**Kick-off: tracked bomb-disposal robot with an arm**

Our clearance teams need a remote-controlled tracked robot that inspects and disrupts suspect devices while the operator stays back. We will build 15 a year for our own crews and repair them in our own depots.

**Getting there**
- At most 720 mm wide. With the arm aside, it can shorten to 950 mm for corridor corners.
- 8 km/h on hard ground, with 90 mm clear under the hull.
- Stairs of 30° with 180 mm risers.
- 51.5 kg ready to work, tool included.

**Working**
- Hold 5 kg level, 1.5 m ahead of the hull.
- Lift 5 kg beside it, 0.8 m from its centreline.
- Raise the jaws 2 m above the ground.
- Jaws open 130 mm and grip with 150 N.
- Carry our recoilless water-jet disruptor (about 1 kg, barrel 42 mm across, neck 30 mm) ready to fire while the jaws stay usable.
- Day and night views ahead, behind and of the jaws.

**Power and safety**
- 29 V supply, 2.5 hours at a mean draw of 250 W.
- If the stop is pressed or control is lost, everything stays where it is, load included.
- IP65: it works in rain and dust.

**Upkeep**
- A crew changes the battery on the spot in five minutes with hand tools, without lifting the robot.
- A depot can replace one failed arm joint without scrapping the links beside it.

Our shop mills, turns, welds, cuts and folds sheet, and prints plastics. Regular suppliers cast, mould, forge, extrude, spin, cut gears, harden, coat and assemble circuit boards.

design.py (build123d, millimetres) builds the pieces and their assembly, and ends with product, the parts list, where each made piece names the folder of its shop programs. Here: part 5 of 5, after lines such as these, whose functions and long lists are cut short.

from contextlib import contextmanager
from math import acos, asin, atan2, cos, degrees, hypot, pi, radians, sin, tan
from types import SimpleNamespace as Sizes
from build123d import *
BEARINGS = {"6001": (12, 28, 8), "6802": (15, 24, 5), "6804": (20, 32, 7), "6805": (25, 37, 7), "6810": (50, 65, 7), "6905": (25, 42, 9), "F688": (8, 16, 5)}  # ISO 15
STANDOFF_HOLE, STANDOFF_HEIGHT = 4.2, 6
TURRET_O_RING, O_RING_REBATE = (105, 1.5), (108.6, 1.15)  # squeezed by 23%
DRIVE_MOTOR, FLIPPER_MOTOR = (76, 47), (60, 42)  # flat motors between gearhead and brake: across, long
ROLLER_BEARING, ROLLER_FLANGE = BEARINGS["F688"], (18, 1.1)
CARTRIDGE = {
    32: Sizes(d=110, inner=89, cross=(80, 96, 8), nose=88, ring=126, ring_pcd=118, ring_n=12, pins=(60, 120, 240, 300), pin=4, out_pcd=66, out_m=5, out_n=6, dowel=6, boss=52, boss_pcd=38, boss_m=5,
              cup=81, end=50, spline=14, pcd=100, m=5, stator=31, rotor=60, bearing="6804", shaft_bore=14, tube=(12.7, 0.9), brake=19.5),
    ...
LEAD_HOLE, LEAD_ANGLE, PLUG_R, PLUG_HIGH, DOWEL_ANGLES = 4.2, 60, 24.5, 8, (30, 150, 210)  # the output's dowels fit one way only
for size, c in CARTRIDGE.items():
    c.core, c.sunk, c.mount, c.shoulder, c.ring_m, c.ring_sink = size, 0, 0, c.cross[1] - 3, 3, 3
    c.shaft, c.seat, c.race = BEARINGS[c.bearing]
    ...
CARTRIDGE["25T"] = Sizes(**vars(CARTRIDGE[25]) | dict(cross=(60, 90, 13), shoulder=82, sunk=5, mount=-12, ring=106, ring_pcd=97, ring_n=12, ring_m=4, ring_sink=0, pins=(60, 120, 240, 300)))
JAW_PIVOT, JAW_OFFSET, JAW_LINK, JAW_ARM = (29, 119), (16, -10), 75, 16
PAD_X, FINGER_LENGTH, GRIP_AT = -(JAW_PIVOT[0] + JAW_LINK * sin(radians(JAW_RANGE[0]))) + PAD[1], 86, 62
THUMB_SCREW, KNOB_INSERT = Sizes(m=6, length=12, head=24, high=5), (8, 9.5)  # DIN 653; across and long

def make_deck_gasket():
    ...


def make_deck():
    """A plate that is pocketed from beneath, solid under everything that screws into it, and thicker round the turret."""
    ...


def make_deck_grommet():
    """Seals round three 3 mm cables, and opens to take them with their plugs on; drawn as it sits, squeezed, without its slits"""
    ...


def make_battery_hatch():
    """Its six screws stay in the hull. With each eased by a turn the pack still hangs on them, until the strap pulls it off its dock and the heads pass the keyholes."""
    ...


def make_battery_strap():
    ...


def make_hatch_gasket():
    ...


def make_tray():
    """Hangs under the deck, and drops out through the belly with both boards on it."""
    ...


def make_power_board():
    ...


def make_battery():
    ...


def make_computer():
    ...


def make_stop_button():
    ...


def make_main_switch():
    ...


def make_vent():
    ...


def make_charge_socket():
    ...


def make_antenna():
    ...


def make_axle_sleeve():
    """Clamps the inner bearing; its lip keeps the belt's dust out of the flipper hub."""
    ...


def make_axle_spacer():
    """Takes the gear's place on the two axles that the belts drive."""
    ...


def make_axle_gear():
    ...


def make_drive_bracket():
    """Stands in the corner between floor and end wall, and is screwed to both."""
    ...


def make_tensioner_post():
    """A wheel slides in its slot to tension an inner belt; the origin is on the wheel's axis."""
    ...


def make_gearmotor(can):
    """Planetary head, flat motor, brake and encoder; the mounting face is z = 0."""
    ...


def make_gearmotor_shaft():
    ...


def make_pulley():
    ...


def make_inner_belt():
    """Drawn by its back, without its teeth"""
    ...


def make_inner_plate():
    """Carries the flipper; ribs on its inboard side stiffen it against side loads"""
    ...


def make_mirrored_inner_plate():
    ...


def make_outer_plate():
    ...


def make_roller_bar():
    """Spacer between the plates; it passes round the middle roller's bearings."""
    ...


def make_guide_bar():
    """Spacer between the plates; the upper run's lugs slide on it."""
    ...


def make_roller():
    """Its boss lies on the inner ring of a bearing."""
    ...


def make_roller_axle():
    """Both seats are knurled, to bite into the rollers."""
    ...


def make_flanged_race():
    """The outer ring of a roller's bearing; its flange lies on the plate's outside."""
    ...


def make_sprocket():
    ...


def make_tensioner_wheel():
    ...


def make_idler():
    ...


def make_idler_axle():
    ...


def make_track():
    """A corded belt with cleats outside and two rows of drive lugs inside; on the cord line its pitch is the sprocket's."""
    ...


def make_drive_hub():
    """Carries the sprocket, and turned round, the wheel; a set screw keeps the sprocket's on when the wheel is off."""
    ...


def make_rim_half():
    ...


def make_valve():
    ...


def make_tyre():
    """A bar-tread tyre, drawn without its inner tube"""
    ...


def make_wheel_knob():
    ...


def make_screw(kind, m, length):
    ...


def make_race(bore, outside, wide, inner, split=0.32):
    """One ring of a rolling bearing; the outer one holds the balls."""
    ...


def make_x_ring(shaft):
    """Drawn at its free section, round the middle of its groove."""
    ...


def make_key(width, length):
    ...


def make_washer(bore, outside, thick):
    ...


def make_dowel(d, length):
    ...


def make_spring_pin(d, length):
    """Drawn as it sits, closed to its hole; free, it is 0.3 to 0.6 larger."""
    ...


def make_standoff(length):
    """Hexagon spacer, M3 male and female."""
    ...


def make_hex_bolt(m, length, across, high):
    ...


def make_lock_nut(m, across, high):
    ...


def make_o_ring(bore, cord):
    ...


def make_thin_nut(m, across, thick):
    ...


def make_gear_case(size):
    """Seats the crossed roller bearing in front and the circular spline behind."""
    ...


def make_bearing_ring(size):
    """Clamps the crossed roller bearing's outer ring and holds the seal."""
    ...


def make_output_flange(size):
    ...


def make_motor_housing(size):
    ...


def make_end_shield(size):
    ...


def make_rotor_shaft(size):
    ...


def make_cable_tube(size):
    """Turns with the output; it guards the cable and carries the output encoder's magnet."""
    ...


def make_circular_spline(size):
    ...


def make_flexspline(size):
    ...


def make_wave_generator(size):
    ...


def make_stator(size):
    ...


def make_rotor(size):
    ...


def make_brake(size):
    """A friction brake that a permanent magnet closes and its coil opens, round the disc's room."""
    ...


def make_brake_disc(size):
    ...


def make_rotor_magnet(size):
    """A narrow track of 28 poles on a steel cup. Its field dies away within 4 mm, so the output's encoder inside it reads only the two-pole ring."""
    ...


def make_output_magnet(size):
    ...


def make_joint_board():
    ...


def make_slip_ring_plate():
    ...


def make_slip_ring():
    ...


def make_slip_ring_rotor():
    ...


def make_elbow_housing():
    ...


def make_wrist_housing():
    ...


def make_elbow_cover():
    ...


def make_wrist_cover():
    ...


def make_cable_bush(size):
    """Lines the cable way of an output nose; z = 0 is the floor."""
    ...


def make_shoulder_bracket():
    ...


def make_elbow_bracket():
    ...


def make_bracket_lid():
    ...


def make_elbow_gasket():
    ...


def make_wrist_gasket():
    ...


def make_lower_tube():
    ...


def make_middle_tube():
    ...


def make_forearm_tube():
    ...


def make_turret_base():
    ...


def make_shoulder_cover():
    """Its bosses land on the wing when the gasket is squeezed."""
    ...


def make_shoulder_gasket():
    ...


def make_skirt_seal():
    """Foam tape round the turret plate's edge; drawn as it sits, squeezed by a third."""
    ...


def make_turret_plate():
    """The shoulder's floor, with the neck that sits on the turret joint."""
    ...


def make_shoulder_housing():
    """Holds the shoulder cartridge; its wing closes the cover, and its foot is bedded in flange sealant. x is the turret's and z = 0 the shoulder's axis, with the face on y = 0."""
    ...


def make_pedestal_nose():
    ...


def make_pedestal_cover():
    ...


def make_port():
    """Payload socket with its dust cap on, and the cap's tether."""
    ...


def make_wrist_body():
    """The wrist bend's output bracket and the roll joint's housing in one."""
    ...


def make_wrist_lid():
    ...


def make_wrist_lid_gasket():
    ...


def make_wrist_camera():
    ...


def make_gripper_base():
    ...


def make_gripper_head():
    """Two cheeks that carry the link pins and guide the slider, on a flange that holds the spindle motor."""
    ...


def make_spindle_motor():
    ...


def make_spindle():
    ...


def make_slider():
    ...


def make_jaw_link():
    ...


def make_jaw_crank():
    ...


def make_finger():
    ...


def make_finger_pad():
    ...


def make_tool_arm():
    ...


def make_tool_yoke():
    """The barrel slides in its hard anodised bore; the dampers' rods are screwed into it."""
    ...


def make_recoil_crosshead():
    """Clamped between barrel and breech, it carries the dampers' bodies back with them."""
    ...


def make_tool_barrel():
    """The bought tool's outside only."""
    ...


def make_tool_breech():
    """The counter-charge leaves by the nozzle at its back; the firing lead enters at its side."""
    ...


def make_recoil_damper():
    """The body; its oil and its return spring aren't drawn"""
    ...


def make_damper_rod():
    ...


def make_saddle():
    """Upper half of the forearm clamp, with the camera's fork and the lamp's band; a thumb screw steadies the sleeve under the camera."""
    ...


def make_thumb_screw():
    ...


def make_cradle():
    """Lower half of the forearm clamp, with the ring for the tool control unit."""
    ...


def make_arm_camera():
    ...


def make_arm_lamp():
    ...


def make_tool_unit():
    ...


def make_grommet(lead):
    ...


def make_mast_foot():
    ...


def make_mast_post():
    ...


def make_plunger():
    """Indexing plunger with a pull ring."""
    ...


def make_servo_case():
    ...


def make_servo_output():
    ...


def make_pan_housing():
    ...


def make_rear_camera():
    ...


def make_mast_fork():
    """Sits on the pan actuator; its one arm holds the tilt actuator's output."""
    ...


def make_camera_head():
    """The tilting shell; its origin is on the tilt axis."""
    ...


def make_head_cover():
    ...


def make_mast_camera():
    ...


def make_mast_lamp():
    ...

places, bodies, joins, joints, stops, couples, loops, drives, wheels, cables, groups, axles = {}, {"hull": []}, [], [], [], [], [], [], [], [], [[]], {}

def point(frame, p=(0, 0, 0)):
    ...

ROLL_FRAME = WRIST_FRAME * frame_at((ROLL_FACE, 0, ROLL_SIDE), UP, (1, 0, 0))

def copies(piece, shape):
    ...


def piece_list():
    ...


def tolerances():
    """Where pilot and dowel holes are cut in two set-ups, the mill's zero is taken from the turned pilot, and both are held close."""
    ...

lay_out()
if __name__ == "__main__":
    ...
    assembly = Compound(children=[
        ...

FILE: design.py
        *copies("Axle sleeve", make_axle_sleeve()),  # Axle sleeve
        *copies("Pulley", make_pulley()),  # Pulley
        *copies("Axle gear", make_axle_gear()),  # Axle gear
        *copies("Axle washer", make_washer(8.4, 30, 2)),  # Axle washer
        *copies("Axle spacer", make_axle_spacer()),  # Axle spacer
        *copies("Idler axle", make_idler_axle()),  # Idler axle
        *copies("Idler", make_idler()),  # Idler
        *copies("Tensioner wheel", make_tensioner_wheel()),  # Tensioner wheel
        *copies("Retaining ring", make_washer(22, BEARINGS["6001"][1], 0.5)),  # Retaining ring
        *copies("Tensioner post", make_tensioner_post()),  # Tensioner post
        *copies("Inner belt", make_inner_belt()),  # Inner belt
        *copies("Drive bracket", make_drive_bracket()),  # Drive bracket
        *copies("Drive gearmotor", make_gearmotor(DRIVE_MOTOR)),  # Drive gearmotor
        *copies("Drive gearmotor shaft", make_gearmotor_shaft()),  # Drive gearmotor shaft
        *copies("Deck gasket", make_deck_gasket()),  # Deck gasket
        *copies("Deck", make_deck()),  # Deck
        *copies("Deck grommet", make_deck_grommet()),  # Deck grommet
        *copies("Stop button", make_stop_button()),  # Stop button
        *copies("Main switch", make_main_switch()),  # Main switch
        *copies("Vent", make_vent()),  # Vent
        *copies("Charge socket", make_charge_socket()),  # Charge socket
        *copies("Antenna", make_antenna()),  # Antenna
        *copies("Tray", make_tray()),  # Tray
        *copies("Clinch standoff", make_washer(3, STANDOFF_HOLE, STANDOFF_HEIGHT)),  # Clinch standoff
        *copies("Power board", make_power_board()),  # Power board
        *copies("Computer", make_computer()),  # Computer
        *copies("Mirrored inner plate", make_mirrored_inner_plate()),  # Mirrored inner plate
        *copies("Drive hub", make_drive_hub()),  # Drive hub
        *copies("Sprocket", make_sprocket()),  # Sprocket
        *copies("Roller bar", make_roller_bar()),  # Roller bar
        *copies("Guide bar", make_guide_bar()),  # Guide bar
        *copies("Outer plate", make_outer_plate()),  # Outer plate
        *copies("Roller axle", make_roller_axle()),  # Roller axle
        *copies("Roller", make_roller()),  # Roller
        *copies("Track", make_track()),  # Track
        *copies("Inner plate", make_inner_plate()),  # Inner plate
        *copies("O-ring", make_o_ring(*TURRET_O_RING)),  # O-ring
        *copies("Turret base", make_turret_base()),  # Turret base
        *copies("Gear case 25T", make_gear_case("25T")),  # Gear case 25T
        *copies("Output flange 25T", make_output_flange("25T")),  # Output flange 25T
        *copies("Bearing ring 25T", make_bearing_ring("25T")),  # Bearing ring 25T
        *copies("Gear case 25", make_gear_case(25)),  # Gear case 25
        *copies("Output flange 25", make_output_flange(25)),  # Output flange 25
        *copies("Circular spline 25 i120", make_circular_spline(25)),  # Circular spline 25 i120
        *copies("Flexspline 25 i120", make_flexspline(25)),  # Flexspline 25 i120
        *copies("Wave generator 25 i120", make_wave_generator(25)),  # Wave generator 25 i120
        *copies("Motor housing 25", make_motor_housing(25)),  # Motor housing 25
        *copies("Rotor shaft 25", make_rotor_shaft(25)),  # Rotor shaft 25
        *copies("Stator 25", make_stator(25)),  # Stator 25
        *copies("Rotor 25", make_rotor(25)),  # Rotor 25
        *copies("End shield 25", make_end_shield(25)),  # End shield 25
        *copies("Lead sleeve", make_washer(3.2, LEAD_HOLE, 6)),  # Lead sleeve
        *copies("Brake 25", make_brake(25)),  # Brake 25
        *copies("Brake disc 25", make_brake_disc(25)),  # Brake disc 25
        *copies("Rotor magnet 20", make_rotor_magnet(25)),  # Rotor magnet 20
        *copies("Cable tube 25", make_cable_tube(25)),  # Cable tube 25
        *copies("Output magnet 13", make_output_magnet(25)),  # Output magnet 13
        *copies("Joint board", make_joint_board()),  # Joint board
        *copies("Bearing ring 25", make_bearing_ring(25)),  # Bearing ring 25
        *copies("Joint seal 25", make_x_ring(CARTRIDGE[25].nose)),  # Joint seal 25
        *copies("Turret plate", make_turret_plate()),  # Turret plate
        *copies("Cable bush 16", make_cable_bush(25)),  # Cable bush 16
        *copies("Shoulder housing", make_shoulder_housing()),  # Shoulder housing
        *copies("Pedestal nose", make_pedestal_nose()),  # Pedestal nose
        *copies("Pedestal cover", make_pedestal_cover()),  # Pedestal cover
        *copies("Payload socket", make_port()),  # Payload socket
        *copies("Socket nut", make_thin_nut(16, 19, 3)),  # Socket nut
        *copies("Mast foot", make_mast_foot()),  # Mast foot
        *copies("Mast post", make_mast_post()),  # Mast post
        *copies("Plunger", make_plunger()),  # Plunger
        *copies("Pan housing", make_pan_housing()),  # Pan housing
        *copies("Rear camera", make_rear_camera()),  # Rear camera
        *copies("Servo case", make_servo_case()),  # Servo case
        *copies("Servo output", make_servo_output()),  # Servo output
        *copies("Mast fork", make_mast_fork()),  # Mast fork
        *copies("Camera head", make_camera_head()),  # Camera head
        *copies("Mast camera", make_mast_camera()),  # Mast camera
        *copies("Mast lamp", make_mast_lamp()),  # Mast lamp
        *copies("Head cover", make_head_cover()),  # Head cover
        *copies("Gear case 32", make_gear_case(32)),  # Gear case 32
        *copies("Output flange 32", make_output_flange(32)),  # Output flange 32
        *copies("Circular spline 32 i160", make_circular_spline(32)),  # Circular spline 32 i160
        *copies("Flexspline 32 i160", make_flexspline(32)),  # Flexspline 32 i160
        *copies("Wave generator 32 i160", make_wave_generator(32)),  # Wave generator 32 i160
        *copies("Motor housing 32", make_motor_housing(32)),  # Motor housing 32
        *copies("Rotor shaft 32", make_rotor_shaft(32)),  # Rotor shaft 32
        *copies("Stator 32", make_stator(32)),  # Stator 32
        *copies("Rotor 32", make_rotor(32)),  # Rotor 32
        *copies("End shield 32", make_end_shield(32)),  # End shield 32
        *copies("Brake 32", make_brake(32)),  # Brake 32
        *copies("Brake disc 32", make_brake_disc(32)),  # Brake disc 32
        *copies("Cable tube 32", make_cable_tube(32)),  # Cable tube 32
        *copies("Bearing ring 32", make_bearing_ring(32)),  # Bearing ring 32
        *copies("Joint seal 32", make_x_ring(CARTRIDGE[32].nose)),  # Joint seal 32
        *copies("Shoulder cover", make_shoulder_cover()),  # Shoulder cover
        *copies("Shoulder gasket", make_shoulder_gasket()),  # Shoulder gasket
        *copies("Skirt seal", make_skirt_seal()),  # Skirt seal
        *copies("Shoulder bracket", make_shoulder_bracket()),  # Shoulder bracket
        *copies("Lower tube", make_lower_tube()),  # Lower tube
        *copies("Elbow housing", make_elbow_housing()),  # Elbow housing
        *copies("Elbow gasket", make_elbow_gasket()),  # Elbow gasket
        *copies("Bracket lid", make_bracket_lid()),  # Bracket lid
        *copies("Circular spline 25 i160", make_circular_spline(25)),  # Circular spline 25 i160
        *copies("Flexspline 25 i160", make_flexspline(25)),  # Flexspline 25 i160
        *copies("Wave generator 25 i160", make_wave_generator(25)),  # Wave generator 25 i160
        *copies("Elbow cover", make_elbow_cover()),  # Elbow cover
        *copies("Elbow bracket", make_elbow_bracket()),  # Elbow bracket
        *copies("Middle tube", make_middle_tube()),  # Middle tube
        *copies("Forearm tube", make_forearm_tube()),  # Forearm tube
        *copies("Wrist housing", make_wrist_housing()),  # Wrist housing
        *copies("Gear case 17", make_gear_case(17)),  # Gear case 17
        *copies("Output flange 17", make_output_flange(17)),  # Output flange 17
        *copies("Circular spline 17 i120", make_circular_spline(17)),  # Circular spline 17 i120
        *copies("Flexspline 17 i120", make_flexspline(17)),  # Flexspline 17 i120
        *copies("Wave generator 17 i120", make_wave_generator(17)),  # Wave generator 17 i120
        *copies("Motor housing 17", make_motor_housing(17)),  # Motor housing 17
        *copies("Rotor shaft 17", make_rotor_shaft(17)),  # Rotor shaft 17
        *copies("Stator 17", make_stator(17)),  # Stator 17
        *copies("Rotor 17", make_rotor(17)),  # Rotor 17
        *copies("End shield 17", make_end_shield(17)),  # End shield 17
        *copies("Brake 17", make_brake(17)),  # Brake 17
        *copies("Brake disc 17", make_brake_disc(17)),  # Brake disc 17
        *copies("Rotor magnet 15", make_rotor_magnet(17)),  # Rotor magnet 15
        *copies("Cable tube 17", make_cable_tube(17)),  # Cable tube 17
        *copies("Output magnet 10", make_output_magnet(17)),  # Output magnet 10
        *copies("Bearing ring 17", make_bearing_ring(17)),  # Bearing ring 17
        *copies("Joint seal 17", make_x_ring(CARTRIDGE[17].nose)),  # Joint seal 17
        *copies("Wrist gasket", make_wrist_gasket()),  # Wrist gasket
        *copies("Wrist cover", make_wrist_cover()),  # Wrist cover
        *copies("Wrist body", make_wrist_body()),  # Wrist body
        *copies("Cable bush 13", make_cable_bush(17)),  # Cable bush 13
        *copies("Wrist camera", make_wrist_camera()),  # Wrist camera
        *copies("Slip ring plate", make_slip_ring_plate()),  # Slip ring plate
        *copies("Slip ring", make_slip_ring()),  # Slip ring
        *copies("Slip ring rotor", make_slip_ring_rotor()),  # Slip ring rotor
        *copies("Grommet", make_grommet(3)),  # Grommet
        *copies("Tool lead grommet", make_grommet(1.8)),  # Tool lead grommet
        *copies("Wrist lid gasket", make_wrist_lid_gasket()),  # Wrist lid gasket
        *copies("Wrist lid", make_wrist_lid()),  # Wrist lid
        *copies("Gripper base", make_gripper_base()),  # Gripper base
        *copies("Gripper head", make_gripper_head()),  # Gripper head
        *copies("Spindle motor", make_spindle_motor()),  # Spindle motor
        *copies("Spindle", make_spindle()),  # Spindle
        *copies("Slider", make_slider()),  # Slider
        *copies("Jaw crank", make_jaw_crank()),  # Jaw crank
        *copies("Jaw link", make_jaw_link()),  # Jaw link
        *copies("Finger", make_finger()),  # Finger
        *copies("Finger pad", make_finger_pad()),  # Finger pad
        *copies("Tool arm", make_tool_arm()),  # Tool arm
        *copies("Tool yoke", make_tool_yoke()),  # Tool yoke
        *copies("Recoil crosshead", make_recoil_crosshead()),  # Recoil crosshead
        *copies("Tool barrel", make_tool_barrel()),  # Tool barrel
        *copies("Tool breech", make_tool_breech()),  # Tool breech
        *copies("Recoil damper", make_recoil_damper()),  # Recoil damper
        *copies("Damper rod", make_damper_rod()),  # Damper rod
        *copies("Saddle", make_saddle()),  # Saddle
        *copies("Arm lamp", make_arm_lamp()),  # Arm lamp
        *copies("Arm camera", make_arm_camera()),  # Arm camera
        *copies("Thumb screw", make_thumb_screw()),  # Thumb screw
        *copies("Knob insert", make_washer(THUMB_SCREW.m, *KNOB_INSERT)),  # Knob insert
        *copies("Cradle", make_cradle()),  # Cradle
        *copies("Tool control unit", make_tool_unit()),  # Tool control unit
        *copies("Rim half", make_rim_half()),  # Rim half
        *copies("Tyre", make_tyre()),  # Tyre
        *copies("Valve", make_valve()),  # Valve
        *copies("Wheel knob", make_wheel_knob()),  # Wheel knob
        *copies("Hatch gasket", make_hatch_gasket()),  # Hatch gasket
        *copies("Battery hatch", make_battery_hatch()),  # Battery hatch
        *copies("Battery", make_battery()),  # Battery
        *copies("Battery strap", make_battery_strap()),  # Battery strap
        *copies("Bearing 6001 inner", make_race(*BEARINGS["6001"], True)),  # Bearing 6001 inner
        *copies("Bearing 6001 outer", make_race(*BEARINGS["6001"], False)),  # Bearing 6001 outer
        *copies("Bearing 6802 inner", make_race(*BEARINGS["6802"], True)),  # Bearing 6802 inner
        *copies("Bearing 6802 outer", make_race(*BEARINGS["6802"], False)),  # Bearing 6802 outer
        *copies("Bearing 6804 inner", make_race(*BEARINGS["6804"], True)),  # Bearing 6804 inner
        *copies("Bearing 6804 outer", make_race(*BEARINGS["6804"], False)),  # Bearing 6804 outer
        *copies("Bearing 6805 inner", make_race(*BEARINGS["6805"], True)),  # Bearing 6805 inner
        *copies("Bearing 6805 outer", make_race(*BEARINGS["6805"], False)),  # Bearing 6805 outer
        *copies("Bearing 6810 inner", make_race(*BEARINGS["6810"], True)),  # Bearing 6810 inner
        *copies("Bearing 6810 outer", make_race(*BEARINGS["6810"], False)),  # Bearing 6810 outer
        *copies("Bearing 6905 inner", make_race(*BEARINGS["6905"], True)),  # Bearing 6905 inner
        *copies("Bearing 6905 outer", make_race(*BEARINGS["6905"], False)),  # Bearing 6905 outer
        *copies("Bearing CR40 inner", make_race(*CARTRIDGE[17].cross, True, 0.4)),  # Bearing CR40 inner
        *copies("Bearing CR40 outer", make_race(*CARTRIDGE[17].cross, False, 0.4)),  # Bearing CR40 outer
        *copies("Bearing CR60 inner", make_race(*CARTRIDGE[25].cross, True, 0.4)),  # Bearing CR60 inner
        *copies("Bearing CR60 outer", make_race(*CARTRIDGE[25].cross, False, 0.4)),  # Bearing CR60 outer
        *copies("Bearing CR60T inner", make_race(*CARTRIDGE["25T"].cross, True, 0.4)),  # Bearing CR60T inner
        *copies("Bearing CR60T outer", make_race(*CARTRIDGE["25T"].cross, False, 0.4)),  # Bearing CR60T outer
        *copies("Bearing CR80 inner", make_race(*CARTRIDGE[32].cross, True, 0.4)),  # Bearing CR80 inner
        *copies("Bearing CR80 outer", make_race(*CARTRIDGE[32].cross, False, 0.4)),  # Bearing CR80 outer
        *copies("Bearing F688 inner", make_race(*ROLLER_BEARING, True)),  # Bearing F688 inner
        *copies("Bearing F688 outer", make_flanged_race()),  # Bearing F688 outer
        *copies("Button screw M3x16", make_screw("Button", 3, 16)),  # Button screw M3x16
        *copies("Button screw M3x5", make_screw("Button", 3, 5)),  # Button screw M3x5
        *copies("Button screw M3x6", make_screw("Button", 3, 6)),  # Button screw M3x6
        *copies("Button screw M3x8", make_screw("Button", 3, 8)),  # Button screw M3x8
        *copies("Button screw M4x10", make_screw("Button", 4, 10)),  # Button screw M4x10
        *copies("Button screw M4x12", make_screw("Button", 4, 12)),  # Button screw M4x12
        *copies("Button screw M4x30", make_screw("Button", 4, 30)),  # Button screw M4x30
        *copies("Button screw M4x8", make_screw("Button", 4, 8)),  # Button screw M4x8
        *copies("Button screw M6x10", make_screw("Button", 6, 10)),  # Button screw M6x10
        *copies("Button screw M6x12", make_screw("Button", 6, 12)),  # Button screw M6x12
        *copies("Button screw M8x20", make_screw("Button", 8, 20)),  # Button screw M8x20
        *copies("Cap screw M2.5x16", make_screw("Cap", 2.5, 16)),  # Cap screw M2.5x16
        *copies("Cap screw M2.5x20", make_screw("Cap", 2.5, 20)),  # Cap screw M2.5x20
        *copies("Cap screw M2.5x25", make_screw("Cap", 2.5, 25)),  # Cap screw M2.5x25
        *copies("Cap screw M2.5x4", make_screw("Cap", 2.5, 4)),  # Cap screw M2.5x4
        *copies("Cap screw M3x12", make_screw("Cap", 3, 12)),  # Cap screw M3x12
        *copies("Cap screw M3x16", make_screw("Cap", 3, 16)),  # Cap screw M3x16
        *copies("Cap screw M3x20", make_screw("Cap", 3, 20)),  # Cap screw M3x20
        *copies("Cap screw M3x40", make_screw("Cap", 3, 40)),  # Cap screw M3x40
        *copies("Cap screw M3x45", make_screw("Cap", 3, 45)),  # Cap screw M3x45
        *copies("Cap screw M4x10", make_screw("Cap", 4, 10)),  # Cap screw M4x10
        *copies("Cap screw M4x12", make_screw("Cap", 4, 12)),  # Cap screw M4x12
        *copies("Cap screw M4x30", make_screw("Cap", 4, 30)),  # Cap screw M4x30
        *copies("Cap screw M4x60", make_screw("Cap", 4, 60)),  # Cap screw M4x60
        *copies("Cap screw M5x12", make_screw("Cap", 5, 12)),  # Cap screw M5x12
        *copies("Cap screw M5x16", make_screw("Cap", 5, 16)),  # Cap screw M5x16
        *copies("Cap screw M5x70", make_screw("Cap", 5, 70)),  # Cap screw M5x70
        *copies("Cap screw M6x10", make_screw("Cap", 6, 10)),  # Cap screw M6x10
        *copies("Cap screw M6x16", make_screw("Cap", 6, 16)),  # Cap screw M6x16
        *copies("Dowel 3x12", make_dowel(3, 12)),  # Dowel 3x12
        *copies("Dowel 4x12", make_dowel(4, 12)),  # Dowel 4x12
        *copies("Dowel 5x16", make_dowel(5, 16)),  # Dowel 5x16
        *copies("Dowel 5x26", make_dowel(5, 26)),  # Dowel 5x26
        *copies("Dowel 6x16", make_dowel(6, 16)),  # Dowel 6x16
        *copies("Hex screw M6x20", make_hex_bolt(6, 20, 10, 4)),  # Hex screw M6x20
        *copies("Key 5x25", make_key(5, 25)),  # Key 5x25
        *copies("Key 8x36", make_key(8, 36)),  # Key 8x36
        *copies("Lock nut M4", make_lock_nut(4, 7, 5)),  # Lock nut M4
        *copies("Set screw M4x8", make_screw("Set", 4, 8)),  # Set screw M4x8
        *copies("Set screw M5x5", make_screw("Set", 5, 5)),  # Set screw M5x5
        *copies("Spring pin 3x12", make_spring_pin(3, 12)),  # Spring pin 3x12
        *copies("Spring pin 4x12", make_spring_pin(4, 12)),  # Spring pin 4x12
        *copies("Spring pin 5x16", make_spring_pin(5, 16)),  # Spring pin 5x16
        *copies("Standoff M3x10", make_standoff(10)),  # Standoff M3x10
        *copies("Standoff M3x17", make_standoff(17)),  # Standoff M3x17
        *copies("Standoff M3x20", make_standoff(20)),  # Standoff M3x20
        *copies("Standoff M3x25", make_standoff(25)),  # Standoff M3x25
        *copies("Sunk screw M3x8", make_screw("Sunk", 3, 8)),  # Sunk screw M3x8
        *copies("Sunk screw M4x12", make_screw("Sunk", 4, 12)),  # Sunk screw M4x12
        *copies("Sunk screw M4x16", make_screw("Sunk", 4, 16)),  # Sunk screw M4x16
        *copies("Sunk screw M5x25", make_screw("Sunk", 5, 25)),  # Sunk screw M5x25
        *copies("Tapping screw ST2.9x13", make_screw("Tapping", 2.9, 13)),  # Tapping screw ST2.9x13
        *copies("Tapping screw ST2.9x16", make_screw("Tapping", 2.9, 16)),  # Tapping screw ST2.9x16

        *copies("Tapping screw ST2.9x9.5", make_screw("Tapping", 2.9, 9.5)),  # Tapping screw ST2.9x9.5
        *copies("Washer M6", make_washer(6.4, 12, 1.6)),  # Washer M6
    ])

    product = {
        "name": "Tracked EOD robot with arm",
        "yearly": 15,
        "pieces": piece_list(),
        "bodies": bodies,
        "joins": joins,
        "joints": joints,
        "stops": stops,
        "loops": loops,
        "couples": couples,
        "drives": drives,
        "rolls": {"along": [-1, 0, 0], "wheels": wheels},
        "tools": [{"on": "Gripper head-1", "at": point(ROLL_FRAME, (0, 0, JAW_PIVOT[1] + JAW_LINK + GRIP_AT)), "payload_kg": 5}],
        "cables": cables,
        "order": groups[0],
        "tolerances": tolerances(),
        "show": [
            {"move": {"front left flipper": 35, "rear left flipper": 35, "pan": 50, "tilt": -15}, "seconds": 0.8},
            {"move": {"roll": 350, "turret": 9, "pan": 0}, "seconds": 1.2},
            {"move": {"front left flipper": 0, "rear left flipper": 0, "shoulder": 35, "elbow": 38, "second elbow": -9, "wrist bend": 26, "grip": 3070, "tilt": -30}, "seconds": 1.8},
            {"move": {"grip": -270}, "seconds": 0.7},
            {"move": {"shoulder": 5, "elbow": 5, "second elbow": -25, "wrist bend": -10, "wrist roll": 90, "turret": 65, "pan": 55, "tilt": 25}, "seconds": 1.8},
        ],
        "spec": {"grams": 51500, "volts": 29, "watts": 250, "ip": 65, "run_hours": 2.5},
    }
